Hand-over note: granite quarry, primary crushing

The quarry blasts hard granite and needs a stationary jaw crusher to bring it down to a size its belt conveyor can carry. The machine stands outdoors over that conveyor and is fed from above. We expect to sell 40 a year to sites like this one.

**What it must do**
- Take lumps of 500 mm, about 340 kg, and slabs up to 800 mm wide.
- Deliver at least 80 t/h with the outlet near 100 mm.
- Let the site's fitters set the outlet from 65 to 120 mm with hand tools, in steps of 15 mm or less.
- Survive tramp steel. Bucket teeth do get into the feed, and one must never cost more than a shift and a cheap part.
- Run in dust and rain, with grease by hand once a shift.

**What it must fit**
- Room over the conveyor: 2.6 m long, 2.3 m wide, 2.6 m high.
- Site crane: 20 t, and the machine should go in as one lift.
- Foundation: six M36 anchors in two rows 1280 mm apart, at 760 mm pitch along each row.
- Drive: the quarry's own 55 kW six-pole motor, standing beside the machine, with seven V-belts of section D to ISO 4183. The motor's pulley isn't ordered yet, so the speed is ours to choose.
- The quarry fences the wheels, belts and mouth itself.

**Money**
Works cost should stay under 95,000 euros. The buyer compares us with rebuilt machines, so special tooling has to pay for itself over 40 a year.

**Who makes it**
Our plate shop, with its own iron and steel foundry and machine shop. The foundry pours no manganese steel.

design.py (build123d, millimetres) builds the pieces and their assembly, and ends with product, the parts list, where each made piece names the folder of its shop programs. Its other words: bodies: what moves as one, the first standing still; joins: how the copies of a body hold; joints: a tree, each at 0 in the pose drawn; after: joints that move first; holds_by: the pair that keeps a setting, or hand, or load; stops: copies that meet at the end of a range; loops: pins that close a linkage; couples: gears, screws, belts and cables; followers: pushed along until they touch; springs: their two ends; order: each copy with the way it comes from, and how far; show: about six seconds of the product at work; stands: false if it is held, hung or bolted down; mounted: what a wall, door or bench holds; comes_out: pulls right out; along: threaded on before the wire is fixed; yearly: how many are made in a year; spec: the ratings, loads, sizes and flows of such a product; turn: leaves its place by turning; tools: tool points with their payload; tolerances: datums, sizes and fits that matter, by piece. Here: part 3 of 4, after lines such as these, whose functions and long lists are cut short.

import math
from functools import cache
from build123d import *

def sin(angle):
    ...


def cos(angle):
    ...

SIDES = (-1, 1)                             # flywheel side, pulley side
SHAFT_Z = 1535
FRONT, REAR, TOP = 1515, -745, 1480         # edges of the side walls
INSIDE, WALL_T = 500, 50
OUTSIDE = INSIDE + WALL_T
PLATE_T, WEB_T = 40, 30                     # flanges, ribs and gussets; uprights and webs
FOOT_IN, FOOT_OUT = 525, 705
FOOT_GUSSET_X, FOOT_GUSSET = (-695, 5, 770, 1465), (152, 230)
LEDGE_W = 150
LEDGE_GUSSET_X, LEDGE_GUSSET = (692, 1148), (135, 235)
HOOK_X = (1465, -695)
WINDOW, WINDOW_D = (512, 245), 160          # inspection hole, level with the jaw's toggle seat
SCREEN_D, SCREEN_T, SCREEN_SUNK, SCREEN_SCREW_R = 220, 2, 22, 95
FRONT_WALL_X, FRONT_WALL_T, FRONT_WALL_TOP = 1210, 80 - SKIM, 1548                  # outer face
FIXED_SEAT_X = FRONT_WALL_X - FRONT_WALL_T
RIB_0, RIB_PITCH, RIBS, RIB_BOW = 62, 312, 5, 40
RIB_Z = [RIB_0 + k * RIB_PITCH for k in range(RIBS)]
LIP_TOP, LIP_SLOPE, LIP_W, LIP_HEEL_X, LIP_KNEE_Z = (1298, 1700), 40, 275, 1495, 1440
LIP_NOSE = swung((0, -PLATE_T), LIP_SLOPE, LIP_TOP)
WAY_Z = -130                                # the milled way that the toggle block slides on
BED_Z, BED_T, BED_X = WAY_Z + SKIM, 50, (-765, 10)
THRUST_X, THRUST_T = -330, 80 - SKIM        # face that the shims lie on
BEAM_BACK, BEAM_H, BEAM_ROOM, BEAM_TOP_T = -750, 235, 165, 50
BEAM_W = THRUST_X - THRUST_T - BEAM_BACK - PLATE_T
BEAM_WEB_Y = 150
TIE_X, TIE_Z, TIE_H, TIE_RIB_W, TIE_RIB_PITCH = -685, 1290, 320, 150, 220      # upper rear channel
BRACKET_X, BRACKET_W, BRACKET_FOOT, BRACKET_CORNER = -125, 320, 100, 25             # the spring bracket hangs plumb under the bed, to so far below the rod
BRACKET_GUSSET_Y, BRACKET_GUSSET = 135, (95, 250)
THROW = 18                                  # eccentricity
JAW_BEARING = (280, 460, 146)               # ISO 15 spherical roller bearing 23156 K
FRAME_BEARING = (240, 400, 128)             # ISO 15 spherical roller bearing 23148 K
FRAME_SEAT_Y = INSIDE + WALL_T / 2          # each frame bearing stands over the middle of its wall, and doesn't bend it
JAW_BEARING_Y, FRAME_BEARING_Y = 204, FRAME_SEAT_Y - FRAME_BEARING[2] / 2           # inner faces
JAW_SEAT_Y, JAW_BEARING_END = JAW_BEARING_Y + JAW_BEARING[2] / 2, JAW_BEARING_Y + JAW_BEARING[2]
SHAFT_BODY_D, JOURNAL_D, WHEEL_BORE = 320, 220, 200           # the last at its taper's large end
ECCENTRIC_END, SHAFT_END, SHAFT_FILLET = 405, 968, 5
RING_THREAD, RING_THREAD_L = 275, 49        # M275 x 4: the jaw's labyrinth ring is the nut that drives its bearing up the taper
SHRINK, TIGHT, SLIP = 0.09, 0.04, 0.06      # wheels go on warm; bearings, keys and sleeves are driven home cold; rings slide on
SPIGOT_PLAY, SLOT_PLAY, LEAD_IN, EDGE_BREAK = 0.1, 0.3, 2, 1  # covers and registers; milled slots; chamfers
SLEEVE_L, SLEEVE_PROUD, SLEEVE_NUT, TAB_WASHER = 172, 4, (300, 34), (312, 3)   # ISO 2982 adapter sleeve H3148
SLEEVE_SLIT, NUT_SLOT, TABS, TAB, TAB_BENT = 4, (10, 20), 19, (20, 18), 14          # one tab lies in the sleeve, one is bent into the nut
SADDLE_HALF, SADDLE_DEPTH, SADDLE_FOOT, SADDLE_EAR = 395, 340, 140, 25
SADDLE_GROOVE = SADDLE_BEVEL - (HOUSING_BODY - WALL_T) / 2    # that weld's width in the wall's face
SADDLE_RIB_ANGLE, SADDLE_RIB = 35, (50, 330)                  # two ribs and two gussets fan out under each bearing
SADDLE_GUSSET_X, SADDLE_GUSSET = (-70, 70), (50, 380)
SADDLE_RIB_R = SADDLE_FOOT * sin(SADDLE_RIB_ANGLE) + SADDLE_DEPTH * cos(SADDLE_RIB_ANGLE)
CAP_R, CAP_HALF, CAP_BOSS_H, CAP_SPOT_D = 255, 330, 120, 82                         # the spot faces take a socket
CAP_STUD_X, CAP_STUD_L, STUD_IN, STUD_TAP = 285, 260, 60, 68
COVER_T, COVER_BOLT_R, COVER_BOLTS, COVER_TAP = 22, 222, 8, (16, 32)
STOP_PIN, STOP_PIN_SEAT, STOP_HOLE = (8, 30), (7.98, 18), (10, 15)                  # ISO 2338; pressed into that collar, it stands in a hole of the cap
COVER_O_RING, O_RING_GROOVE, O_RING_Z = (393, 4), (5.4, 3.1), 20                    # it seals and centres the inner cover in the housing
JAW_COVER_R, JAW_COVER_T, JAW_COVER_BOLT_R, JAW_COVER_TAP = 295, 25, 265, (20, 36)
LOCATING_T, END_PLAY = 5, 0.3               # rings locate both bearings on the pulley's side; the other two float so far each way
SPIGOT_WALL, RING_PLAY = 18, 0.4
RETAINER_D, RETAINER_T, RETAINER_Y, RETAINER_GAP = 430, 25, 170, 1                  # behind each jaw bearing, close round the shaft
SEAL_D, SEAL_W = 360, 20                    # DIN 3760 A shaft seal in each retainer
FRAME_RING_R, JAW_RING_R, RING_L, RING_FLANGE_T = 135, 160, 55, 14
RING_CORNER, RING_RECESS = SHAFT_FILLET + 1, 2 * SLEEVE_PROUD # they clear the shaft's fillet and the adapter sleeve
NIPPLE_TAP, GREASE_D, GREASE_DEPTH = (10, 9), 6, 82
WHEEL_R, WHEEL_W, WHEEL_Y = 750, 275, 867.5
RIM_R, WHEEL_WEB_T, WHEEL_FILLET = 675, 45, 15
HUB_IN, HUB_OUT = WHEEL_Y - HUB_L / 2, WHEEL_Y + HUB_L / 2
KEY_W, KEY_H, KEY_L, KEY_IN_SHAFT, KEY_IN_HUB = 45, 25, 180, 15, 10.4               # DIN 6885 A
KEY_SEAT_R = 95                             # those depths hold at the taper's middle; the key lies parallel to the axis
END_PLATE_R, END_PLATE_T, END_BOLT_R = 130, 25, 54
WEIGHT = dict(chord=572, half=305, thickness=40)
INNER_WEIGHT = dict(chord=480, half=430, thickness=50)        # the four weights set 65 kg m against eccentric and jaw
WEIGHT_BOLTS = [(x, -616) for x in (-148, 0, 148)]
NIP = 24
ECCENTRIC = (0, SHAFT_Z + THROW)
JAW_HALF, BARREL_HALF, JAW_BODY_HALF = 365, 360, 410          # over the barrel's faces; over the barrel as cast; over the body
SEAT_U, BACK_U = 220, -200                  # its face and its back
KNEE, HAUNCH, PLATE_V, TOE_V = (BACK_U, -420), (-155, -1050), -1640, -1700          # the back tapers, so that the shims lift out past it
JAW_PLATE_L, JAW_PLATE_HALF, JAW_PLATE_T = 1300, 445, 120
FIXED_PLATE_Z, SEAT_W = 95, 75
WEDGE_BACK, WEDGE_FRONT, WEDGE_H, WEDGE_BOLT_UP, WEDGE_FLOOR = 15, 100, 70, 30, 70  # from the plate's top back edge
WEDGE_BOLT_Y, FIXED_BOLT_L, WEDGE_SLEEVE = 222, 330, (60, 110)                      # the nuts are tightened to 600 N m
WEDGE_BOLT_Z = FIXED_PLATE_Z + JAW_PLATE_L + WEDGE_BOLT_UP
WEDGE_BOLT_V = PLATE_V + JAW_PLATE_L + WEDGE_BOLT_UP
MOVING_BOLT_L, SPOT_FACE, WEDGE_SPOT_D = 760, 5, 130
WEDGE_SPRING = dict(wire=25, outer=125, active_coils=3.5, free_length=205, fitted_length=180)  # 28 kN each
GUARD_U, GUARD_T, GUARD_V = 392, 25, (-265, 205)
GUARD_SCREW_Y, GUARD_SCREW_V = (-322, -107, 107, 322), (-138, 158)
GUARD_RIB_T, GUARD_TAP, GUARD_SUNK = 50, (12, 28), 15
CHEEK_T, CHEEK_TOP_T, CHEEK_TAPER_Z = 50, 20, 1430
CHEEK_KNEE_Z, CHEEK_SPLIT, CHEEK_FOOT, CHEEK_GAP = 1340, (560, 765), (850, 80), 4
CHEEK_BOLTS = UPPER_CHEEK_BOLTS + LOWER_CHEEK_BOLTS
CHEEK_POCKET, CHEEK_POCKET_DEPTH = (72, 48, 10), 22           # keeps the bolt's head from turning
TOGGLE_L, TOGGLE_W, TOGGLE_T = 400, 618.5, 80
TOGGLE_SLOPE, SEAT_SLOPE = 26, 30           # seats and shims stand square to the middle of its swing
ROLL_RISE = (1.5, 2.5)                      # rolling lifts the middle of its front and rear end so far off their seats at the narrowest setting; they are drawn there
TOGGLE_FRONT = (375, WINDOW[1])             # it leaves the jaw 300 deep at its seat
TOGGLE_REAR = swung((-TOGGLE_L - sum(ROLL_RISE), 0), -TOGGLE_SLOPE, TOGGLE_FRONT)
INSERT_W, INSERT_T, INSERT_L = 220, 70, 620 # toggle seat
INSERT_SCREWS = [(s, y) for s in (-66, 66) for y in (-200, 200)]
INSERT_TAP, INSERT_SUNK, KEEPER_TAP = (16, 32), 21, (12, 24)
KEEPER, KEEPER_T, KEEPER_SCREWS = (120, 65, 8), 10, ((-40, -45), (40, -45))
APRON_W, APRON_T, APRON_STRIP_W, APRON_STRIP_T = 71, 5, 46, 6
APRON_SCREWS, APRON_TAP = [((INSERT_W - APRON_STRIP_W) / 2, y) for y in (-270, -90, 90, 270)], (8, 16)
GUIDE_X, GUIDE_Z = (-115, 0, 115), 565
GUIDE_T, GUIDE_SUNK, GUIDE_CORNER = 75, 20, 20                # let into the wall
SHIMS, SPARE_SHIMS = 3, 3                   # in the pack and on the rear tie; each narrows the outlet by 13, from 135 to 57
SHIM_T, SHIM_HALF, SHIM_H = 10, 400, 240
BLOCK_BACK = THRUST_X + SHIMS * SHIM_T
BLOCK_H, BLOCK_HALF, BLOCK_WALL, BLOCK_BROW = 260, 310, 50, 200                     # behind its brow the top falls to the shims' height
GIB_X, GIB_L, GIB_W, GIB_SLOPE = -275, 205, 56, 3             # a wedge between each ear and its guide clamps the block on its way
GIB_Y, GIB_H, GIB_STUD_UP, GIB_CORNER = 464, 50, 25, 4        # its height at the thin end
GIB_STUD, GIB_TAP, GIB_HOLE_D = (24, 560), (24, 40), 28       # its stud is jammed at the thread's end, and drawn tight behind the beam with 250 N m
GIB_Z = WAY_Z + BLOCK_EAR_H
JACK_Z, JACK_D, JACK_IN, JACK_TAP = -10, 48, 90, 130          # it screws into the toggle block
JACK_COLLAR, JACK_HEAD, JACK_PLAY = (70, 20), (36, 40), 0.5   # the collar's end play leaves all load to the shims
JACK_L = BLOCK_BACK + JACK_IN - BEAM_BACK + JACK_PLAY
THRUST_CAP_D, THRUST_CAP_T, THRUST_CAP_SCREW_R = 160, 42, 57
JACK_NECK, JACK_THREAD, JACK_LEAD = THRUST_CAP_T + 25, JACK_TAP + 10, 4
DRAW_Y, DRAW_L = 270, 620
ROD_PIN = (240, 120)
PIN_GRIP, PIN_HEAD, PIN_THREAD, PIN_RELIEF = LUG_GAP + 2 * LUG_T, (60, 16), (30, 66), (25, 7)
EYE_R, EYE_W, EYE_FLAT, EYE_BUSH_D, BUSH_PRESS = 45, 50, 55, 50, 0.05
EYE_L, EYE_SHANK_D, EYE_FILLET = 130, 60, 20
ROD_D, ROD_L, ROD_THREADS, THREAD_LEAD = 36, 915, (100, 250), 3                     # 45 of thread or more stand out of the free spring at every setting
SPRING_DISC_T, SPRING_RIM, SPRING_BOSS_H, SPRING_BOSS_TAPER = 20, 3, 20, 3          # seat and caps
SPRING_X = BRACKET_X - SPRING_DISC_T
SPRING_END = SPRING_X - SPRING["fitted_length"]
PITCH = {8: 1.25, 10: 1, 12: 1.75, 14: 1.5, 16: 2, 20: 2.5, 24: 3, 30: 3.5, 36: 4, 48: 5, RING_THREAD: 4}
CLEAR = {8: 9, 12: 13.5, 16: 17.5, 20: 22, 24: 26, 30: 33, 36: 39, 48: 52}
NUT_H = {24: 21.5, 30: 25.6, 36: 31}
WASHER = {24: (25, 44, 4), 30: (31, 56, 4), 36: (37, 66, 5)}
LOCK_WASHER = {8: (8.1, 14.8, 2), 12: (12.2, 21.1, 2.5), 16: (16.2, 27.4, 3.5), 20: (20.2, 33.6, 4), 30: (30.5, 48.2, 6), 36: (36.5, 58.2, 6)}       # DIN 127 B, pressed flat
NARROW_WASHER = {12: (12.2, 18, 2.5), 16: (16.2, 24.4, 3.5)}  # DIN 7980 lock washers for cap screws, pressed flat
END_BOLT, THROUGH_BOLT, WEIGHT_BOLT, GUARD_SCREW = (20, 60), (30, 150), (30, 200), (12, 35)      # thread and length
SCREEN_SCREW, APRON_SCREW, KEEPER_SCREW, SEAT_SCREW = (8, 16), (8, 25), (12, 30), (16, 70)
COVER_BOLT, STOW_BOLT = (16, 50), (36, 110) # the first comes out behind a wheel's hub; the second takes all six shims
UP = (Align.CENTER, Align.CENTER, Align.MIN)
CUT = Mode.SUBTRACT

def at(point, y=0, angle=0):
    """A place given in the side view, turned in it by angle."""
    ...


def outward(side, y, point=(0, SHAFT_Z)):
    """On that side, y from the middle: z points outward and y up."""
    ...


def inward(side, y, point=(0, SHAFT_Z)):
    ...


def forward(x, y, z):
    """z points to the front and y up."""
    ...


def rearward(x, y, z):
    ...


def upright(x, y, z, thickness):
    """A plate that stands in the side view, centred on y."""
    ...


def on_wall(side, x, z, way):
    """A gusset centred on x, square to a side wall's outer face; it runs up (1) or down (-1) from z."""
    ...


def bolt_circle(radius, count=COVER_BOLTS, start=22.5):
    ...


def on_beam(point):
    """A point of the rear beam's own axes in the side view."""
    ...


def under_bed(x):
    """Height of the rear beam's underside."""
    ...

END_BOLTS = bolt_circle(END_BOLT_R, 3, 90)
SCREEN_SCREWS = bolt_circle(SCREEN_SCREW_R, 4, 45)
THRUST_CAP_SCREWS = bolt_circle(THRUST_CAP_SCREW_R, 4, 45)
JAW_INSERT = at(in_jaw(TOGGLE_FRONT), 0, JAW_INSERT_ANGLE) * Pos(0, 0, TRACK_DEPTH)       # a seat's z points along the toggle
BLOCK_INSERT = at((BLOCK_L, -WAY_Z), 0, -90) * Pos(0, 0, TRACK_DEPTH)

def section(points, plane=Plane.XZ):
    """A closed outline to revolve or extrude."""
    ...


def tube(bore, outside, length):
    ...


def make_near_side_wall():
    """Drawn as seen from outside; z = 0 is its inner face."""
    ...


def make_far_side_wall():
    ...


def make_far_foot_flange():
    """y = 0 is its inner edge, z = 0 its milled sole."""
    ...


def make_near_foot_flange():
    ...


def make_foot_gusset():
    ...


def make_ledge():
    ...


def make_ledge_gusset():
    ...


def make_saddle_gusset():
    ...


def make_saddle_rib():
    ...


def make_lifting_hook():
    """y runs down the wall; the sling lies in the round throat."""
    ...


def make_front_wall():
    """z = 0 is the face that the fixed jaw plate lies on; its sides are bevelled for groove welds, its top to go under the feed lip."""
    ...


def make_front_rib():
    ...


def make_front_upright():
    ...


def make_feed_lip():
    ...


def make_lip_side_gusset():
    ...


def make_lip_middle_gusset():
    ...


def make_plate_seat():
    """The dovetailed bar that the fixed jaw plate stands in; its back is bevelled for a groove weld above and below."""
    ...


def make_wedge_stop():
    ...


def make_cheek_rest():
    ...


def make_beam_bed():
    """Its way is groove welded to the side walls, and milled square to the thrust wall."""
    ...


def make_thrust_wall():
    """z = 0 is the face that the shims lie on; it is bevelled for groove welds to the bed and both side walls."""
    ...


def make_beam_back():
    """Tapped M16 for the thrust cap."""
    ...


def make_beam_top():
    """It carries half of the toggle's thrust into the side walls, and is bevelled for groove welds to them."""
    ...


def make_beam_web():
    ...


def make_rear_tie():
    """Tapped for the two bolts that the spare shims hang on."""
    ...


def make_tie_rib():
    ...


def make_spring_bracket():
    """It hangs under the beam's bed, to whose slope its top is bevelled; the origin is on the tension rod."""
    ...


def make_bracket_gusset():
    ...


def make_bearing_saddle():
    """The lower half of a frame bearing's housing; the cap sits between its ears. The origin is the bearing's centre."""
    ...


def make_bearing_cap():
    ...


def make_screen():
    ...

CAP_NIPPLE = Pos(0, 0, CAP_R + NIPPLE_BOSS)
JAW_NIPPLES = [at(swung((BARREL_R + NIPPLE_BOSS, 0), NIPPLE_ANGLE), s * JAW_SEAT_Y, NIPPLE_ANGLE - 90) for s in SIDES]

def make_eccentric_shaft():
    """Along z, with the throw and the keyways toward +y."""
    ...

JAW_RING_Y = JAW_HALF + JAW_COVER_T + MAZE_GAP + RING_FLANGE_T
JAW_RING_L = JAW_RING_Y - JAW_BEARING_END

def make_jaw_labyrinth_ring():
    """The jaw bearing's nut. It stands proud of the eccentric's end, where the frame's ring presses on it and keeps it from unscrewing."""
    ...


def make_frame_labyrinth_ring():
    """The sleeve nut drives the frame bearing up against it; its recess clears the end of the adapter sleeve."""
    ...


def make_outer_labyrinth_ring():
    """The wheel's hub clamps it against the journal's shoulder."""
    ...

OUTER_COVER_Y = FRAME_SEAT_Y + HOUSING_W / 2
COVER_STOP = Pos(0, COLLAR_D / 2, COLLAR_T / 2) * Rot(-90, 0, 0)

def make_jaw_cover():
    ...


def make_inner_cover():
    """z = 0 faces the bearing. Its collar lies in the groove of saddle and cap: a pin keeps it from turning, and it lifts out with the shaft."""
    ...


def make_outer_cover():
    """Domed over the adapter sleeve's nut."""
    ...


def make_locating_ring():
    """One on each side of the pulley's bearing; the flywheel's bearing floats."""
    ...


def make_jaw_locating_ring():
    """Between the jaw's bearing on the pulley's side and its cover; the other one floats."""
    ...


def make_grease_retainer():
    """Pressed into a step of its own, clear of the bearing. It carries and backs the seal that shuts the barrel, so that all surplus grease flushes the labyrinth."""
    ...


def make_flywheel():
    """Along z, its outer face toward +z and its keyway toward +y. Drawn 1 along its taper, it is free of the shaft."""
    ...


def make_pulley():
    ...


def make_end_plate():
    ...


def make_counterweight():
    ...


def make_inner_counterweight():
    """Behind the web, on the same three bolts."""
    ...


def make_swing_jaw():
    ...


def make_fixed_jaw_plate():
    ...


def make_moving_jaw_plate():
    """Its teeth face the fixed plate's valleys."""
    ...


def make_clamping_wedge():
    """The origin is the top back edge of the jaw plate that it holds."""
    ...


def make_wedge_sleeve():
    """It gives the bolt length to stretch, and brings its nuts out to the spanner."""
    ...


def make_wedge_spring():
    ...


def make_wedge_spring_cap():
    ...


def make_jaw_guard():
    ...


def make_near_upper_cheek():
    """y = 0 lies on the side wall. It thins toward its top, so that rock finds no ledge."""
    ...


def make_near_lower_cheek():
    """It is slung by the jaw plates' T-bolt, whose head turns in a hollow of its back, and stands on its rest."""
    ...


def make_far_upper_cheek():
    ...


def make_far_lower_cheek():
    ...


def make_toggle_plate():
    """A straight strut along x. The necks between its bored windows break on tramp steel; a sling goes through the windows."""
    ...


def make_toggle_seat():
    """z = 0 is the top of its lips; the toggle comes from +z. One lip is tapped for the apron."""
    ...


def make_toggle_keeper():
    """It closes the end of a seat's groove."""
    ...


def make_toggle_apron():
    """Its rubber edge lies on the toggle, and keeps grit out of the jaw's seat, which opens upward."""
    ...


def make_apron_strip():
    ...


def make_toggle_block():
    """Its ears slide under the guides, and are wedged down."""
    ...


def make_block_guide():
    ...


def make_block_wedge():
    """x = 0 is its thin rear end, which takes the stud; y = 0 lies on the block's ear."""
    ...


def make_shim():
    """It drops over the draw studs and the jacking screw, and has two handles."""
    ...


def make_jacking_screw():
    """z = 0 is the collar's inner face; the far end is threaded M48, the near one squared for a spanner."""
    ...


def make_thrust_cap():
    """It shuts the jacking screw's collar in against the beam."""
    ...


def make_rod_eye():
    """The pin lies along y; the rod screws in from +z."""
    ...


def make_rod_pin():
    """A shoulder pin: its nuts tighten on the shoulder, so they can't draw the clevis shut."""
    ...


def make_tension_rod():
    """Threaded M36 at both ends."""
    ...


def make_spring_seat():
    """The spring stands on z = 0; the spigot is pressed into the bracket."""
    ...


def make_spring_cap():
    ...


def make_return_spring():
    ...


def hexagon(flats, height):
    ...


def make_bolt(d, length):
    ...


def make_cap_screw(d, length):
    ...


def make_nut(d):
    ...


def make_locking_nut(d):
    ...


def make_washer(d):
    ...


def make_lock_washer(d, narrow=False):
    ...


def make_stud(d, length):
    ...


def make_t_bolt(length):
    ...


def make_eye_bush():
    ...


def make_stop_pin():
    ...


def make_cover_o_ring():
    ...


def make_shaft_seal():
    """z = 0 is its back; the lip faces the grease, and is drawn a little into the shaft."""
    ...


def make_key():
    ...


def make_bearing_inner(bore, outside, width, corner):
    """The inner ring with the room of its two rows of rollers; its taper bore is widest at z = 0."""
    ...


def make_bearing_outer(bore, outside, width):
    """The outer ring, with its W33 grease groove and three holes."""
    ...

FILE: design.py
def make_adapter_sleeve():
    """Slit along its length and drawn tight on the journal; z = 0 is the bearing's inner face."""
    bore, r, width, end = (JOURNAL_D - TIGHT) / 2, (FRAME_BEARING[0] + TIGHT) / 2, FRAME_BEARING[2], SLEEVE_L - SLEEVE_PROUD
    with BuildPart() as sleeve:
        revolve(section([(bore, -SLEEVE_PROUD), (r + (width + SLEEVE_PROUD) / 24, -SLEEVE_PROUD), (FRAME_BEARING[0] / 2, width + 12 * TIGHT), (FRAME_BEARING[0] / 2, end), (bore, end)]), Axis.Z)
        Box(SLEEVE_SLIT, 2 * r, 2 * SLEEVE_L, align=(Align.CENTER, Align.MIN, Align.CENTER), mode=CUT)
        with Locations((0, 0, width - SLEEVE_PROUD)):
            Box(NUT_SLOT[1], 2 * r, SLEEVE_L, align=(Align.CENTER, Align.MIN, Align.MIN), mode=CUT)
    return sleeve.part


def make_sleeve_nut():
    with BuildPart() as nut:
        add(tube(FRAME_BEARING[0], *SLEEVE_NUT))
        with PolarLocations(SLEEVE_NUT[0] / 2, 4):
            Box(2 * NUT_SLOT[0], NUT_SLOT[1], SLEEVE_NUT[1], align=UP, mode=CUT)
    return nut.part


def make_tab_washer():
    (outside, thickness), bore, slot_floor = TAB_WASHER, (FRAME_BEARING[0] + RING_PLAY) / 2, SLEEVE_NUT[0] / 2 - NUT_SLOT[0] + RING_PLAY
    with BuildPart() as washer:
        with BuildSketch():
            Circle(outside / 2 - TAB[0])
            with PolarLocations(outside / 2 - TAB[0], TABS):
                Rectangle(2 * TAB[0], TAB[1])
            Circle(bore, mode=CUT)
            with Locations((0, bore)):
                Rectangle(TAB[1], TAB_BENT)
            with Locations((slot_floor + thickness, 0)):
                Rectangle(*TAB, align=(Align.MIN, Align.CENTER), mode=CUT)
        extrude(amount=thickness)
        with Locations((slot_floor, 0)):
            Box(thickness, TAB[1], TAB_BENT, align=(Align.MIN, Align.CENTER, Align.MIN))
    return washer.part


def make_grease_nipple():
    with BuildPart() as nipple:
        add(hexagon(11, 4))
        revolve(section([(0, -5.5), (5, -5.5), (5, 0), (2.4, 4), (2.4, 7), (3.25, 8.5), (2, 11), (0, 11)]), Axis.Z)
        Cylinder(1, 30, mode=CUT)
    return nipple.part


# ================================================================ where the copies stand
JAW = at(ECCENTRIC, 0, NIP)
BEAM = at(TOGGLE_REAR, 0, -SEAT_SLOPE)
BLOCK = BEAM * at((BLOCK_BACK, WAY_Z))
FIXED_PLATE = Pos(FIXED_SEAT_X, 0, FIXED_PLATE_Z) * Rot(0, 0, 180)
MOVING_PLATE = JAW * Pos(SEAT_U, 0, PLATE_V)
SEATS = [JAW * JAW_INSERT, BLOCK * BLOCK_INSERT]
HOUSINGS = [Pos(0, -FRAME_SEAT_Y, SHAFT_Z) * Rot(0, 0, 180), Pos(0, FRAME_SEAT_Y, SHAFT_Z)]
FRAME_BEARINGS = [outward(s, FRAME_BEARING_Y) for s in SIDES]
HOLE_UP = Rot(0, 0, 180)                    # a frame bearing is fitted with a grease hole under the nipple
JAW_BEARINGS = [outward(s, JAW_BEARING_Y, ECCENTRIC) for s in SIDES]
JAW_COVERS = [JAW * outward(s, JAW_HALF, (0, 0)) for s in SIDES]
INNER_COVERS = [inward(s, FRAME_BEARING_Y - LOCATING_T) for s in SIDES]
OUTER_COVERS = [outward(s, OUTER_COVER_Y) for s in SIDES]
RETAINERS = [outward(s, RETAINER_Y, ECCENTRIC) for s in SIDES]
END_PLATES = [outward(s, HUB_OUT) for s in SIDES]
WEIGHTS = [outward(s, WHEEL_Y + WHEEL_WEB_T / 2) for s in SIDES]
INNER_WEIGHTS = [inward(s, WHEEL_Y - WHEEL_WEB_T / 2) for s in SIDES]
SCREENS = [inward(s, INSIDE + SCREEN_SUNK, WINDOW) for s in SIDES]
KEEPERS = [seat * outward(s, INSERT_L / 2, (0, 0)) for seat in SEATS for s in SIDES]
SHIM_PACK = [BEAM * forward(THRUST_X + k * SHIM_T, 0, WAY_Z) for k in range(SHIMS)]
STOWED_SHIMS = [rearward(TIE_X - k * SHIM_T, 0, TIE_Z - (JACK_Z - WAY_Z) - (CLEAR[36] - STOW_BOLT[0]) / 2) for k in range(SPARE_SHIMS)]
# Faces that nuts and heads bear on, z pointing away from the work
STOW_BOLTS = [rearward(TIE_X - SPARE_SHIMS * SHIM_T, s * DRAW_Y, TIE_Z) for s in SIDES]
GUARD_SCREWS = [JAW * forward(GUARD_U - GUARD_SUNK, y, v) for y in GUARD_SCREW_Y for v in GUARD_SCREW_V]
THRUST_CAP_FACE = [BEAM * rearward(BEAM_BACK - THRUST_CAP_T, 0, JACK_Z)]
WEIGHT_NUTS = [place * Pos(*bolt, INNER_WEIGHT["thickness"]) for place in INNER_WEIGHTS for bolt in WEIGHT_BOLTS]
CAP_STUDS = [place * Pos(s * CAP_STUD_X, 0, CAP_BOSS_H) for place in HOUSINGS for s in SIDES]
CHEEK_NUTS = [outward(s, OUTSIDE, p) for s in SIDES for p in CHEEK_BOLTS]
GUIDE_NUTS = [outward(s, OUTSIDE, (x, GUIDE_Z)) for s in SIDES for x in GUIDE_X]
FIXED_WEDGE_NUTS = [forward(FRONT_WALL_X + WEDGE_SLEEVE[1], s * WEDGE_BOLT_Y, WEDGE_BOLT_Z) for s in SIDES]
WEDGE_SPRINGS = [JAW * rearward(BACK_U + SPOT_FACE, s * WEDGE_BOLT_Y, WEDGE_BOLT_V) for s in SIDES]
DRAW_NUTS = [BEAM * rearward(BEAM_BACK, s * DRAW_Y, JACK_Z) for s in SIDES]
GIB_NUTS = [BEAM * rearward(BEAM_BACK, s * GIB_Y, GIB_Z + GIB_STUD_UP) for s in SIDES]
PIN_NUT = [outward(1, PIN_GRIP / 2, ROD_PIN)]
SPRING_NUT = [rearward(SPRING_END - SPRING_DISC_T, 0, ROD_PIN[1])]


def copies(piece, places, up=0, pattern=((0, 0),)):
    """The piece at each place, lifted along that place's z and repeated over a pattern in its plane."""
    return [place * Pos(*point, up) * piece for place in places for point in pattern]


if __name__ == "__main__":
    lengthwise = Rot(0, 0, -90)             # a cross plate lying flat, its height toward the front
    assembly = Compound(children=[
        upright(0, -INSIDE, 0, 0) * make_near_side_wall(),  # Near side wall-1
        upright(0, INSIDE, 0, 0) * make_far_side_wall(),  # Far side wall-1
        Pos(0, -FOOT_IN, 0) * make_near_foot_flange(),  # Near foot flange-1
        Pos(0, FOOT_IN, 0) * make_far_foot_flange(),  # Far foot flange-1
        *copies(make_foot_gusset(), [on_wall(s, x, PLATE_T, 1) for s in SIDES for x in FOOT_GUSSET_X]),  # Foot gusset
        *copies(make_ledge(), [Pos(0, -OUTSIDE - LEDGE_W, 0), Pos(0, OUTSIDE, 0)], TOP - PLATE_T),  # Ledge
        *copies(make_ledge_gusset(), [on_wall(s, x, TOP - PLATE_T, -1) for s in SIDES for x in LEDGE_GUSSET_X]),  # Ledge gusset
        *copies(make_lifting_hook(), [on_wall(s, x, TOP - PLATE_T, -1) for s in SIDES for x in HOOK_X]),  # Lifting hook
        *copies(make_bearing_saddle(), HOUSINGS),  # Bearing saddle
        *copies(make_saddle_gusset(), [on_wall(s, x, SHAFT_Z + SADDLE_GROOVE - SADDLE_DEPTH, -1) for s in SIDES for x in SADDLE_GUSSET_X]),  # Saddle gusset
        *copies(make_saddle_rib(), [at((0, SHAFT_Z), 0, way * SADDLE_RIB_ANGLE) * on_wall(s, 0, SADDLE_GROOVE - SADDLE_RIB_R, -1) for s in SIDES for way in SIDES]),  # Saddle rib
        forward(FIXED_SEAT_X, 0, PLATE_T) * make_front_wall(),  # Front wall-1
        *copies(make_front_rib(), [Pos(FRONT_WALL_X, 0, z) for z in RIB_Z]),  # Front rib
        *copies(make_front_upright(), [upright(FRONT_WALL_X, 0, z + PLATE_T, WEB_T) for z in RIB_Z[:-1]]),  # Front upright
        at(LIP_NOSE, 0, LIP_SLOPE) * make_feed_lip(),  # Feed lip-1
        *copies(make_lip_side_gusset(), [upright(FRONT_WALL_X, s * (INSIDE + PLATE_T / 2), TOP, PLATE_T) for s in SIDES]),  # Lip side gusset
        upright(FRONT_WALL_X, 0, RIB_Z[-1] + PLATE_T, WEB_T) * make_lip_middle_gusset(),  # Lip middle gusset-1
        FIXED_PLATE * make_plate_seat(),  # Plate seat-1
        FIXED_PLATE * Pos(0, 0, JAW_PLATE_L + WEDGE_H) * make_wedge_stop(),  # Wedge stop-1
        *copies(make_cheek_rest(), [at(CHEEK_FOOT, s * (INSIDE - PLATE_T / 2)) for s in SIDES]),  # Cheek rest
        BEAM * Pos(BED_X[0], 0, BED_Z - BED_T) * lengthwise * make_beam_bed(),  # Beam bed-1
        BEAM * rearward(THRUST_X, 0, BED_Z) * make_thrust_wall(),  # Thrust wall-1
        BEAM * forward(BEAM_BACK, 0, BED_Z) * make_beam_back(),  # Beam back-1
        BEAM * Pos(BEAM_BACK + PLATE_T, 0, BED_Z + BEAM_ROOM) * lengthwise * make_beam_top(),  # Beam top-1
        *copies(make_beam_web(), [BEAM * upright(BEAM_BACK + PLATE_T + BEAM_W / 2, s * BEAM_WEB_Y, BED_Z, WEB_T) for s in SIDES]),  # Beam web
        forward(TIE_X, 0, TIE_Z - TIE_H / 2) * make_rear_tie(),  # Rear tie-1
        *copies(make_tie_rib(), [Pos(TIE_X + PLATE_T, 0, TIE_Z + (s * TIE_RIB_PITCH - WEB_T) / 2) * lengthwise for s in SIDES]),  # Tie rib
        forward(BRACKET_X, 0, ROD_PIN[1]) * make_spring_bracket(),  # Spring bracket-1
        *copies(make_bracket_gusset(), [Pos(BRACKET_X, s * BRACKET_GUSSET_Y + PLATE_T / 2, under_bed(BRACKET_X)) * Rot(90, 0, 180) for s in SIDES]),  # Bracket gusset
        *copies(make_screen(), SCREENS),  # Screen
        *copies(make_lock_washer(8), SCREENS, SCREEN_T, SCREEN_SCREWS),  # Screen lock washer

        *copies(make_bolt(*SCREEN_SCREW), SCREENS, SCREEN_T + LOCK_WASHER[8][2], SCREEN_SCREWS),  # Screen screw

        *copies(make_bearing_cap(), HOUSINGS),  # Bearing cap
        *copies(make_stud(36, CAP_STUD_L), CAP_STUDS, CAP_STUD_L - STUD_IN - CAP_BOSS_H),  # Cap stud
        *copies(make_washer(36), CAP_STUDS),  # Cap washer
        *copies(make_nut(36), CAP_STUDS, WASHER[36][2]),  # Cap nut
        *copies(make_nut(36), CAP_STUDS, WASHER[36][2] + NUT_H[36]),  # Cap locknut
        *copies(make_inner_cover(), INNER_COVERS),  # Inner cover
        *copies(make_stop_pin(), [place * COVER_STOP for place in INNER_COVERS], -STOP_PIN_SEAT[1]),  # Stop pin
        *copies(make_cover_o_ring(), INNER_COVERS, O_RING_Z),  # Cover O-ring
        *copies(make_outer_cover(), OUTER_COVERS),  # Outer cover
        *copies(make_lock_washer(16), OUTER_COVERS, COVER_T, bolt_circle(COVER_BOLT_R)),  # Cover lock washer
        *copies(make_bolt(*COVER_BOLT), OUTER_COVERS, COVER_T + LOCK_WASHER[16][2], bolt_circle(COVER_BOLT_R)),  # Cover bolt
        *copies(make_locating_ring(), [outward(1, FRAME_BEARING_Y - LOCATING_T), outward(1, FRAME_BEARING_Y + FRAME_BEARING[2])]),  # Locating ring
        *copies(make_bearing_outer(*FRAME_BEARING), [place * HOLE_UP for place in FRAME_BEARINGS]),  # Frame bearing outer
        *copies(make_grease_nipple(), [*[place * CAP_NIPPLE for place in HOUSINGS], *[JAW * place for place in JAW_NIPPLES]]),  # Grease nipple

        outward(1, 0) * make_eccentric_shaft(),  # Eccentric shaft-1
        *copies(make_bearing_inner(*FRAME_BEARING, EDGE_BREAK), FRAME_BEARINGS),  # Frame bearing inner
        *copies(make_adapter_sleeve(), FRAME_BEARINGS),  # Adapter sleeve
        *copies(make_tab_washer(), FRAME_BEARINGS, FRAME_BEARING[2]),  # Tab washer
        *copies(make_sleeve_nut(), FRAME_BEARINGS, FRAME_BEARING[2] + TAB_WASHER[1]),  # Sleeve nut
        *copies(make_bearing_inner(*JAW_BEARING, RING_CORNER), JAW_BEARINGS),  # Jaw bearing inner
        *copies(make_jaw_labyrinth_ring(), [inward(s, JAW_RING_Y, ECCENTRIC) for s in SIDES]),  # Jaw labyrinth ring
        *copies(make_frame_labyrinth_ring(), FRAME_BEARINGS, -RING_L),  # Frame labyrinth ring
        *copies(make_outer_labyrinth_ring(), [inward(s, HUB_IN) for s in SIDES]),  # Outer labyrinth ring
        *copies(make_key(), [Pos(0, s * WHEEL_Y, SHAFT_Z) for s in SIDES], KEY_SEAT_R - KEY_IN_SHAFT),  # Key
        outward(-1, WHEEL_Y) * make_flywheel(),  # Flywheel-1
        outward(1, WHEEL_Y) * make_pulley(),  # Pulley-1
        *copies(make_end_plate(), END_PLATES),  # End plate
        *copies(make_lock_washer(20), END_PLATES, END_PLATE_T, END_BOLTS),  # End lock washer
        *copies(make_bolt(*END_BOLT), END_PLATES, END_PLATE_T + LOCK_WASHER[20][2], END_BOLTS),  # End bolt
        *copies(make_counterweight(), WEIGHTS),  # Counterweight
        *copies(make_inner_counterweight(), INNER_WEIGHTS),  # Inner counterweight
        *copies(make_bolt(*WEIGHT_BOLT), WEIGHTS, WEIGHT["thickness"], WEIGHT_BOLTS),  # Counterweight bolt
        *copies(make_washer(30), WEIGHT_NUTS),  # Counterweight washer
        *copies(make_nut(30), WEIGHT_NUTS, WASHER[30][2]),  # Counterweight nut
        *copies(make_nut(30), WEIGHT_NUTS, WASHER[30][2] + NUT_H[30]),  # Counterweight locknut

        JAW * make_swing_jaw(),  # Swing jaw-1
        *copies(make_grease_retainer(), RETAINERS),  # Grease retainer
        *copies(make_shaft_seal(), RETAINERS, RETAINER_T - SEAL_W),  # Shaft seal
        *copies(make_bearing_outer(*JAW_BEARING), JAW_BEARINGS),  # Jaw bearing outer
        outward(1, JAW_BEARING_END, ECCENTRIC) * make_jaw_locating_ring(),  # Jaw locating ring-1
        *copies(make_jaw_cover(), JAW_COVERS),  # Jaw cover
        *copies(make_lock_washer(20), JAW_COVERS, JAW_COVER_T, bolt_circle(JAW_COVER_BOLT_R)),  # Jaw cover lock washer
        *copies(make_bolt(*END_BOLT), JAW_COVERS, JAW_COVER_T + LOCK_WASHER[20][2], bolt_circle(JAW_COVER_BOLT_R)),  # Jaw cover bolt
        JAW * forward(GUARD_U - GUARD_T, 0, 0) * make_jaw_guard(),  # Jaw guard-1
        *copies(make_lock_washer(12, narrow=True), GUARD_SCREWS),  # Guard lock washer
        *copies(make_cap_screw(*GUARD_SCREW), GUARD_SCREWS, NARROW_WASHER[12][2]),  # Guard screw
        FIXED_PLATE * make_fixed_jaw_plate(),  # Fixed jaw plate-1
        MOVING_PLATE * make_moving_jaw_plate(),  # Moving jaw plate-1
        *copies(make_key(), [plate * forward(-KEY_IN_SHAFT, 0, JAW_PLATE_L / 2) for plate in (FIXED_PLATE, MOVING_PLATE)]),  # Plate key
        *copies(make_clamping_wedge(), [FIXED_PLATE, MOVING_PLATE], JAW_PLATE_L),  # Clamping wedge
        *copies(make_t_bolt(FIXED_BOLT_L), [rearward(FIXED_SEAT_X - WEDGE_FLOOR, s * WEDGE_BOLT_Y, WEDGE_BOLT_Z) for s in SIDES]),  # Fixed wedge bolt
        *copies(make_wedge_sleeve(), FIXED_WEDGE_NUTS, -WEDGE_SLEEVE[1]),  # Wedge sleeve
        *copies(make_nut(36), FIXED_WEDGE_NUTS),  # Fixed wedge nut
        *copies(make_nut(36), FIXED_WEDGE_NUTS, NUT_H[36]),  # Fixed wedge locknut
        *copies(make_t_bolt(MOVING_BOLT_L), [JAW * forward(SEAT_U + WEDGE_FLOOR, s * WEDGE_BOLT_Y, WEDGE_BOLT_V) for s in SIDES]),  # Moving wedge bolt
        *copies(make_wedge_spring(), WEDGE_SPRINGS),  # Wedge spring
        *copies(make_wedge_spring_cap(), WEDGE_SPRINGS, WEDGE_SPRING["fitted_length"]),  # Wedge spring cap
        *copies(make_nut(36), WEDGE_SPRINGS, WEDGE_SPRING["fitted_length"] + SPRING_DISC_T),  # Moving wedge nut
        *copies(make_nut(36), WEDGE_SPRINGS, WEDGE_SPRING["fitted_length"] + SPRING_DISC_T + NUT_H[36]),  # Moving wedge locknut
        Pos(0, -INSIDE, 0) * make_near_upper_cheek(),  # Near upper cheek-1
        Pos(0, -INSIDE, 0) * make_near_lower_cheek(),  # Near lower cheek-1
        Pos(0, INSIDE, 0) * make_far_upper_cheek(),  # Far upper cheek-1
        Pos(0, INSIDE, 0) * make_far_lower_cheek(),  # Far lower cheek-1
        *copies(make_bolt(*THROUGH_BOLT), [inward(s, INSIDE - CHEEK_T + CHEEK_POCKET_DEPTH, p) for s in SIDES for p in CHEEK_BOLTS]),  # Cheek bolt
        *copies(make_washer(30), CHEEK_NUTS),  # Cheek washer
        *copies(make_nut(30), CHEEK_NUTS, WASHER[30][2]),  # Cheek nut
        *copies(make_nut(30), CHEEK_NUTS, WASHER[30][2] + NUT_H[30]),  # Cheek locknut

        at(TOGGLE_FRONT, 0, -TOGGLE_SLOPE) * Pos(-TOGGLE_L / 2 - ROLL_RISE[0], 0, 0) * make_toggle_plate(),  # Toggle plate-1
        *copies(make_toggle_seat(), SEATS),  # Toggle seat
        *copies(make_lock_washer(16, narrow=True), SEATS, -INSERT_SUNK, INSERT_SCREWS),  # Seat lock washer
        *copies(make_cap_screw(*SEAT_SCREW), SEATS, NARROW_WASHER[16][2] - INSERT_SUNK, INSERT_SCREWS),  # Seat screw
        *copies(make_toggle_keeper(), KEEPERS),  # Toggle keeper
        *copies(make_lock_washer(12), KEEPERS, KEEPER_T, KEEPER_SCREWS),  # Keeper lock washer
        *copies(make_bolt(*KEEPER_SCREW), KEEPERS, KEEPER_T + LOCK_WASHER[12][2], KEEPER_SCREWS),  # Keeper screw
        SEATS[0] * make_toggle_apron(),  # Toggle apron-1
        SEATS[0] * Pos(0, 0, APRON_T) * make_apron_strip(),  # Apron strip-1
        *copies(make_lock_washer(8), SEATS[:1], APRON_T + APRON_STRIP_T, APRON_SCREWS),  # Apron lock washer
        *copies(make_bolt(*APRON_SCREW), SEATS[:1], APRON_T + APRON_STRIP_T + LOCK_WASHER[8][2], APRON_SCREWS),  # Apron screw
        BLOCK * make_toggle_block(),  # Toggle block-1
        *copies(make_block_guide(), [upright(0, s * (INSIDE + GUIDE_SUNK - GUIDE_T / 2), GUIDE_Z, GUIDE_T) for s in SIDES]),  # Block guide
        *copies(make_bolt(*THROUGH_BOLT), [inward(s, INSIDE + GUIDE_SUNK, (x, GUIDE_Z)) for s in SIDES for x in GUIDE_X], GUIDE_T),  # Guide bolt
        *copies(make_washer(30), GUIDE_NUTS),  # Guide washer
        *copies(make_lock_washer(30), GUIDE_NUTS, WASHER[30][2]),  # Guide lock washer
        *copies(make_nut(30), GUIDE_NUTS, WASHER[30][2] + LOCK_WASHER[30][2]),  # Guide nut
        *copies(make_block_wedge(), [BEAM * upright(GIB_X, s * GIB_Y, GIB_Z, GIB_W) for s in SIDES]),  # Block wedge
        *copies(make_stud(*GIB_STUD), GIB_NUTS, BEAM_BACK - GIB_X - GIB_TAP[1] + GIB_STUD[1]),  # Block wedge stud
        *copies(make_washer(GIB_STUD[0]), GIB_NUTS),  # Block wedge washer
        *copies(make_locking_nut(GIB_STUD[0]), GIB_NUTS, WASHER[GIB_STUD[0]][2]),  # Block wedge nut
        *copies(make_shim(), [*SHIM_PACK, *STOWED_SHIMS]),  # Shim
        *copies(make_washer(36), STOW_BOLTS),  # Stow washer
        *copies(make_lock_washer(36), STOW_BOLTS, WASHER[36][2]),  # Stow lock washer
        *copies(make_bolt(*STOW_BOLT), STOW_BOLTS, WASHER[36][2] + LOCK_WASHER[36][2]),  # Stow bolt
        BEAM * rearward(BEAM_BACK - JACK_PLAY, 0, JACK_Z) * make_jacking_screw(),  # Jacking screw-1
        BEAM * rearward(BEAM_BACK, 0, JACK_Z) * make_thrust_cap(),  # Thrust cap-1
        *copies(make_lock_washer(16, narrow=True), THRUST_CAP_FACE, 0, THRUST_CAP_SCREWS),  # Thrust cap lock washer
        *copies(make_cap_screw(*SEAT_SCREW), THRUST_CAP_FACE, NARROW_WASHER[16][2], THRUST_CAP_SCREWS),  # Thrust cap screw
        *copies(make_stud(36, DRAW_L), [BEAM * rearward(BLOCK_BACK + STUD_IN - DRAW_L, s * DRAW_Y, JACK_Z) for s in SIDES]),  # Draw stud
        *copies(make_nut(36), DRAW_NUTS),  # Draw nut
        *copies(make_nut(36), DRAW_NUTS, NUT_H[36]),  # Draw locknut

        rearward(ROD_PIN[0], 0, ROD_PIN[1]) * Rot(0, 0, 90) * make_rod_eye(),  # Rod eye-1
        inward(1, EYE_W / 2, ROD_PIN) * make_eye_bush(),  # Eye bush-1
        outward(-1, PIN_GRIP / 2, ROD_PIN) * make_rod_pin(),  # Rod pin-1
        *copies(make_washer(30), PIN_NUT),  # Pin washer
        *copies(make_nut(30), PIN_NUT, WASHER[30][2]),  # Pin nut
        *copies(make_nut(30), PIN_NUT, WASHER[30][2] + NUT_H[30]),  # Pin locknut
        rearward(ROD_PIN[0] - EYE_L + STUD_IN, 0, ROD_PIN[1]) * make_tension_rod(),  # Tension rod-1
        rearward(ROD_PIN[0] - EYE_L, 0, ROD_PIN[1]) * make_nut(36),  # Eye locknut-1
        rearward(SPRING_X, 0, ROD_PIN[1]) * make_spring_seat(),  # Spring seat-1
        rearward(SPRING_X, 0, ROD_PIN[1]) * make_return_spring(),  # Return spring-1
        rearward(SPRING_END, 0, ROD_PIN[1]) * make_spring_cap(),  # Spring cap-1
        *copies(make_nut(36), SPRING_NUT),  # Spring nut
        *copies(make_nut(36), SPRING_NUT, NUT_H[36]),  # Spring locknut
    ])


# ================================================================ the product
WHITE, ORANGE, DARK, BLACK = "#f2f2f0 paint", "#f4591f paint", "dark grey paint", "blackened steel"
S355, CAST_STEEL, IRON, C45, ALLOY, SHAFT_STEEL = "structural steel S355", "cast steel", "cast iron", "steel C45", "alloy steel 42CrMo4", "alloy steel 34CrNiMo6"
BRONZE, TOGGLE_IRON, RUBBER = "bronze CuAl10", "cast iron GJL-300", "rubber NR"
WEAR_STEEL = ALLOY
X, Y, Z, BACK, BELOW = [1, 0, 0], [0, 1, 0], [0, 0, 1], [-1, 0, 0], [0, 0, -1]
OFF_FACE, OFF_BACK = [cos(NIP), 0, sin(NIP)], [-cos(NIP), 0, -sin(NIP)]
UP_TOGGLE, DOWN_TOGGLE = [-cos(SEAT_SLOPE), 0, sin(SEAT_SLOPE)], [cos(SEAT_SLOPE), 0, -sin(SEAT_SLOPE)]
OFF_WAY = [sin(SEAT_SLOPE), 0, cos(SEAT_SLOPE)]
WALLS = ["Near side wall-1", "Far side wall-1"]
FEET = ["Near foot flange-1", "Far foot flange-1"]
WHEELS = ["Flywheel-1", "Pulley-1"]
RPM, WATTS, CRUSH = 250, 55000, 1.6e6                         # peak crushing force in N, an estimate
TORQUE = round(WATTS / (RPM * math.pi / 30), -1)              # N m at the pulley
SET_BACK = -SHIMS * SHIM_T                                    # all shims out
SHIM_SLACK = 5                                                # the block is jacked so far clear to change shims
SET_FORWARD = SPARE_SHIMS * SHIM_T + SHIM_SLACK               # room to drop the last one in
SHIM_NUMBERS, SHIM_LIFT = range(1, SHIMS + 1), BLOCK_H
SPRING_ADJUST = 45                                            # each way, as far as the setting moves the rod
DRAW_NUT_OFF, GIB_NUT_OFF, SPRING_NUT_OFF = 82, 54, 152       # until a locknut leaves its thread
GIB_RELEASE = 15                                              # a wedge that is knocked so far forward leaves the ear 0.8 of play


def turns(travel, d):
    """Degrees that move a thread so far."""
    return travel / PITCH[d] * 360


UNLOCKED = {f"draw locknut {k}": turns(SET_FORWARD, 36) for k in (1, 2)}
SLACKENED = {**UNLOCKED, **{f"draw nut {k}": turns(SET_FORWARD, 36) for k in (1, 2)}}
SPRING_EASED = {name: turns(SPRING_ADJUST, ROD_D) for name in ("spring locknut", "spring tension")}     # the spring stays seated at every setting
WEDGE_NUTS_OFF = {f"wedge nut {k}": turns(GIB_RELEASE, GIB_STUD[0]) for k in (1, 2)}
WEDGES_EASED = {**WEDGE_NUTS_OFF, **{f"wedge {k}": GIB_RELEASE for k in (1, 2)}}
SHIMS_OUT = {f"shim {k}": SHIM_LIFT for k in SHIM_NUMBERS}


def screw_joint(name, on, moves, place, d, travel, axis=UP_TOGGLE, **more):
    return {"name": name, "type": "screw", "on": on, "moves": moves, "at": place, "axis": axis, "pitch": PITCH[d], "range": [turns(t, d) for t in travel], **more}


def made(material, finish, *names, **more):
    return {name: {"folder": name.lower().replace(" ", "_"), "material": material, "finish": finish, **more} for name in names}


def bought(what, *names, finish="black zinc flake", **more):
    return {name: {"bought": what, "finish": finish, **more} for name in names}


def screws(standard, size, *names):
    return bought(f"{standard} M{size[0]}x{size[1]}", *names)


def thread(male, d, start, end, pitch=None):
    return {"male": male, "d": d, "pitch": pitch or PITCH[d], "from": start, "to": end}


def fit(place, size, ra=1.6):
    return {"at": place, "size": size, "ra": ra}


def level(place, within):
    """A plane face that lies within so much of its place."""
    return {"at": place, "place": within}


def run(name, count, batch=0):
    """The names of count copies; batch 1 gives the next count, as on the far side."""
    return [f"{name}-{batch * count + k + 1}" for k in range(count)]


def xyz(point, y=0):
    return [point[0], y, point[1]]


def beam_xyz(x, y, z):
    return xyz(on_beam((x, z)), y)


def grease_flow(housing, nipple, bearing):
    """From under a nipple, round the outer ring's groove and through its holes to between the rows of rollers."""
    middle = Pos(0, nipple.position.Y, (bearing[0] + bearing[1]) / 4)
    return {"of": "grease", "in": list((housing * nipple * Pos(0, 0, -NIPPLE_TAP[1])).position), "out": list((housing * middle).position), "bore": 2}


def put(names, way=None, travel=0):
    return {"put": [names] if isinstance(names, str) else names, **({"from": way, "travel": travel} if way else {})}


def each_side(*steps, way=1):
    """Steps (piece, copies a side, travel) that come along y from outside, or from inside if way is -1."""
    return [put(run(name, count, k), [0, way * s, 0], travel) for k, s in enumerate(SIDES) for name, count, travel in steps]


def stack(names, count, way, travel):
    """Washers and nuts that go on one after the other."""
    return [put(run(name, count), way, travel) for name in names]


def seat_steps(k, way):
    """A toggle seat with its screws and keepers."""
    keepers = [put(run(name, count, 2 * k + j), [0, s, 0], 200) for j, s in enumerate(SIDES) for name, count in (("Toggle keeper", 1), ("Keeper lock washer", 2), ("Keeper screw", 2))]
    return [put(f"Toggle seat-{k + 1}", way, 200), put(run("Seat lock washer", 4, k), way, 100), put(run("Seat screw", 4, k), way, 100), *keepers]


def wheel_steps(k):
    """A wheel gets its weights on the floor, then goes on warm."""
    out, back, name = [0, SIDES[k], 0], [0, -SIDES[k], 0], f"wheel {k + 1}"
    weights = [put(f"Counterweight-{k + 1}", out, 150), put(run("Counterweight bolt", 3, k), out, 300), put(f"Inner counterweight-{k + 1}", back, 150)]
    nuts = [put(run(f"Counterweight {piece}", 3, k), back, 150) for piece in ("washer", "nut", "locknut")]
    return [{"group": name, "steps": [put(WHEELS[k]), *weights, *nuts]}, put("@" + name, out, 300)]


FOOT_SWING = 5                                                # degrees that the jaw hangs forward as it is lowered, so that the toggle passes the block
ACROSS = ["Front wall-1", *run("Front rib", RIBS), "Beam bed-1", "Thrust wall-1", "Beam back-1", "Beam top-1", "Rear tie-1", *run("Tie rib", 2)]
WELDS = [                                   # MAG, on plate over 40 preheated to 120 C: fillets of throat 10 (20 under the beam's bed), groove welds where an edge is bevelled; no bead is drawn
    *[(wall, name) for k, wall in enumerate(WALLS) for name in [*ACROSS, FEET[k], *run("Cheek rest", 1, k), *run("Foot gusset", 4, k), *run("Ledge", 1, k), *run("Ledge gusset", 2, k),
                                                                *run("Lifting hook", 2, k), *run("Bearing saddle", 1, k), *run("Saddle gusset", 2, k), *run("Saddle rib", 2, k),
                                                                *run("Lip side gusset", 1, k)]],
    *[(foot, name) for k, foot in enumerate(FEET) for name in run("Foot gusset", 4, k)],
    *[(f"{plate}-{k + 1}", name) for k in (0, 1) for plate, names in (("Bearing saddle", [*run("Saddle gusset", 2, k), *run("Saddle rib", 2, k)]),
                                                                     ("Ledge", [*run("Ledge gusset", 2, k), f"Lifting hook-{2 * k + 1}"])) for name in names],
    *[("Front wall-1", name) for name in [*run("Front rib", RIBS), *run("Front upright", RIBS - 1), "Lip middle gusset-1", "Feed lip-1", "Plate seat-1", "Wedge stop-1"]],
    *[(f"Front upright-{k}", f"Front rib-{k + j}") for k in range(1, RIBS) for j in (0, 1)],
    ("Lip middle gusset-1", f"Front rib-{RIBS}"),
    *[("Feed lip-1", name) for name in ["Lip middle gusset-1", *run("Lip side gusset", 2)]],
    *[("Beam bed-1", name) for name in ["Thrust wall-1", "Beam back-1", *run("Beam web", 2), "Spring bracket-1", *run("Bracket gusset", 2)]],
    *[(plate, name) for plate in ("Thrust wall-1", "Beam back-1") for name in ["Beam top-1", *run("Beam web", 2)]],
    *[("Spring bracket-1", name) for name in run("Bracket gusset", 2)],
    *[("Rear tie-1", name) for name in run("Tie rib", 2)],
]

product = {
    "name": "Single-toggle jaw crusher 600 x 900",
    "yearly": 40,
    "pieces": {
        **made(S355, WHITE, "Near side wall", "Far side wall", "Near foot flange", "Far foot flange", "Foot gusset", "Ledge", "Ledge gusset", "Lifting hook", "Saddle gusset", "Saddle rib", "Front wall",
               "Front rib", "Front upright", "Feed lip", "Lip side gusset", "Lip middle gusset", "Plate seat", "Wedge stop", "Beam bed", "Thrust wall", "Beam back",
               "Beam top", "Beam web", "Rear tie", "Tie rib", "Spring bracket", "Bracket gusset", "Cheek rest", "Jaw guard"),
        **made(CAST_STEEL, WHITE, "Bearing saddle", "Bearing cap", "Swing jaw"),
        **made(IRON, WHITE, "Inner cover", "Outer cover", "Jaw cover"),
        **made(IRON, ORANGE, "Flywheel", "Pulley"),
        **made(S355, ORANGE, "End plate", "Counterweight", "Inner counterweight"),
        **made(WEAR_STEEL, ORANGE, "Fixed jaw plate", "Moving jaw plate", "Near upper cheek", "Near lower cheek", "Far upper cheek", "Far lower cheek"),
        **made(SHAFT_STEEL, "steel", "Eccentric shaft", threads=[thread(True, RING_THREAD, *[[0, THROW, s * y] for y in (ECCENTRIC_END - RING_THREAD_L, ECCENTRIC_END)]) for s in SIDES]),
        **made(S355, "steel", "Jaw labyrinth ring", threads=[thread(False, RING_THREAD, [0, 0, 0], [0, 0, JAW_RING_L - RING_RECESS])]),
        **made(S355, "steel", "Frame labyrinth ring", "Outer labyrinth ring", "Locating ring", "Jaw locating ring", "Grease retainer"),
        **made(S355, DARK, "Screen", "Toggle keeper", "Apron strip", "Shim"),
        **made(C45, DARK, "Clamping wedge", "Block guide", "Block wedge", "Thrust cap", "Spring seat", "Spring cap"),
        **made(CAST_STEEL, DARK, "Toggle block", threads=[thread(False, d, [0, y, JACK_Z - WAY_Z], [depth, y, JACK_Z - WAY_Z])
                                                          for y, d, depth in ((-DRAW_Y, 36, STUD_TAP), (0, JACK_D, JACK_TAP), (DRAW_Y, 36, STUD_TAP))]),
        **made(C45, BLACK, "Jacking screw", threads=[thread(True, JACK_D, [0, 0, JACK_THREAD - JACK_L], [0, 0, -JACK_L])]),
        **made(TOGGLE_IRON, DARK, "Toggle plate"),
        **made(RUBBER, "black rubber", "Toggle apron"),
        **made(ALLOY, BLACK, "Toggle seat", "Rod pin"),
        **made(C45, BLACK, "Wedge sleeve", "Wedge spring cap"),
        **made(C45, BLACK, "Rod eye", threads=[thread(False, ROD_D, [0, 0, EYE_L], [0, 0, EYE_L - STUD_TAP])]),
        **made(C45, BLACK, "Tension rod", threads=[thread(True, ROD_D, [0, 0, 0], [0, 0, ROD_THREADS[0]]), thread(True, ROD_D, [0, 0, ROD_L - ROD_THREADS[1]], [0, 0, ROD_L])]),
        **made("spring steel", "black paint", "Return spring", "Wedge spring"),
        **bought("spherical roller bearing 23156 CCK/C3W33, 280 x 460 x 146", "Jaw bearing inner", finish="steel", material="bearing steel 100Cr6", grams=60000),
        **bought("spherical roller bearing 23156 CCK/C3W33, 280 x 460 x 146", "Jaw bearing outer", finish="steel", material="bearing steel 100Cr6", grams=36000),
        **bought("spherical roller bearing 23148 CCK/W33, 240 x 400 x 128", "Frame bearing inner", finish="steel", material="bearing steel 100Cr6", grams=38000),
        **bought("spherical roller bearing 23148 CCK/W33, 240 x 400 x 128", "Frame bearing outer", finish="steel", material="bearing steel 100Cr6", grams=24000),
        **bought("adapter sleeve H3148", "Adapter sleeve", finish="steel", material=C45, grams=11000,
                 threads=[thread(True, FRAME_BEARING[0], [0, 0, FRAME_BEARING[2]], [0, 0, SLEEVE_L - SLEEVE_PROUD], 4)]),
        **bought("lock nut HM48T, Tr 240 x 4", "Sleeve nut", finish="steel", material=C45, grams=6000, threads=[thread(False, FRAME_BEARING[0], [0, 0, 0], [0, 0, SLEEVE_NUT[1]], 4)]),
        **bought("graphite-plugged self-lubricating bronze bush 40 x 50 x 50", "Eye bush", finish="bronze", material=BRONZE, grams=280),
        **bought("tab washer MB48", "Tab washer", finish="steel", material="steel DC01", grams=450),
        **bought(f"radial shaft seal DIN 3760 A {SHAFT_BODY_D} x {SEAL_D} x {SEAL_W} NBR", "Shaft seal", finish="black rubber", material="rubber NBR", grams=650),
        **bought("ORING {}x{}".format(*COVER_O_RING), "Cover O-ring", finish="black rubber", material="rubber NBR"),
        **bought("ISO2338 {}x{}".format(*STOP_PIN), "Stop pin", finish="steel"),
        **bought("parallel key DIN 6885 A 45 x 25 x 180", "Key", "Plate key", finish="steel", material=C45, grams=1500),
        **bought("grease nipple DIN 71412 A M10x1", "Grease nipple", finish="zinc steel", material=C45, grams=7, threads=[thread(True, 10, [0, 0, 0], [0, 0, -5.5])]),
        **bought(f"T-head bolt DIN 261 M36x{FIXED_BOLT_L} 8.8", "Fixed wedge bolt", material=C45, grams=3100, threads=[thread(True, 36, [0, 0, 100 - FIXED_BOLT_L], [0, 0, -FIXED_BOLT_L])]),
        **bought(f"T-head bolt DIN 261 M36x{MOVING_BOLT_L} 8.8", "Moving wedge bolt", material=C45, grams=6150, threads=[thread(True, 36, [0, 0, 100 - MOVING_BOLT_L], [0, 0, -MOVING_BOLT_L])]),
        **screws("ISO4017", SCREEN_SCREW, "Screen screw"),
        **screws("ISO4017", APRON_SCREW, "Apron screw"),
        **screws("ISO4017", KEEPER_SCREW, "Keeper screw"),
        **screws("ISO4017", COVER_BOLT, "Cover bolt"),
        **screws("ISO4017", END_BOLT, "End bolt", "Jaw cover bolt"),
        **screws("ISO4017", THROUGH_BOLT, "Cheek bolt", "Guide bolt"),
        **screws("ISO4017", WEIGHT_BOLT, "Counterweight bolt"),
        **screws("ISO4017", STOW_BOLT, "Stow bolt"),
        **screws("ISO4762", GUARD_SCREW, "Guard screw"),
        **screws("ISO4762", SEAT_SCREW, "Seat screw", "Thrust cap screw"),
        **bought("spring lock washer DIN 7980 12", "Guard lock washer", material="spring steel", grams=3),
        **bought("spring lock washer DIN 7980 16", "Seat lock washer", "Thrust cap lock washer", material="spring steel", grams=7),
        **bought("spring lock washer DIN 127 B 8", "Screen lock washer", "Apron lock washer", material="spring steel", grams=2),
        **bought("spring lock washer DIN 127 B 12", "Keeper lock washer", material="spring steel", grams=4),
        **bought("spring lock washer DIN 127 B 16", "Cover lock washer", material="spring steel", grams=9),
        **bought("spring lock washer DIN 127 B 20", "Jaw cover lock washer", "End lock washer", material="spring steel", grams=15),
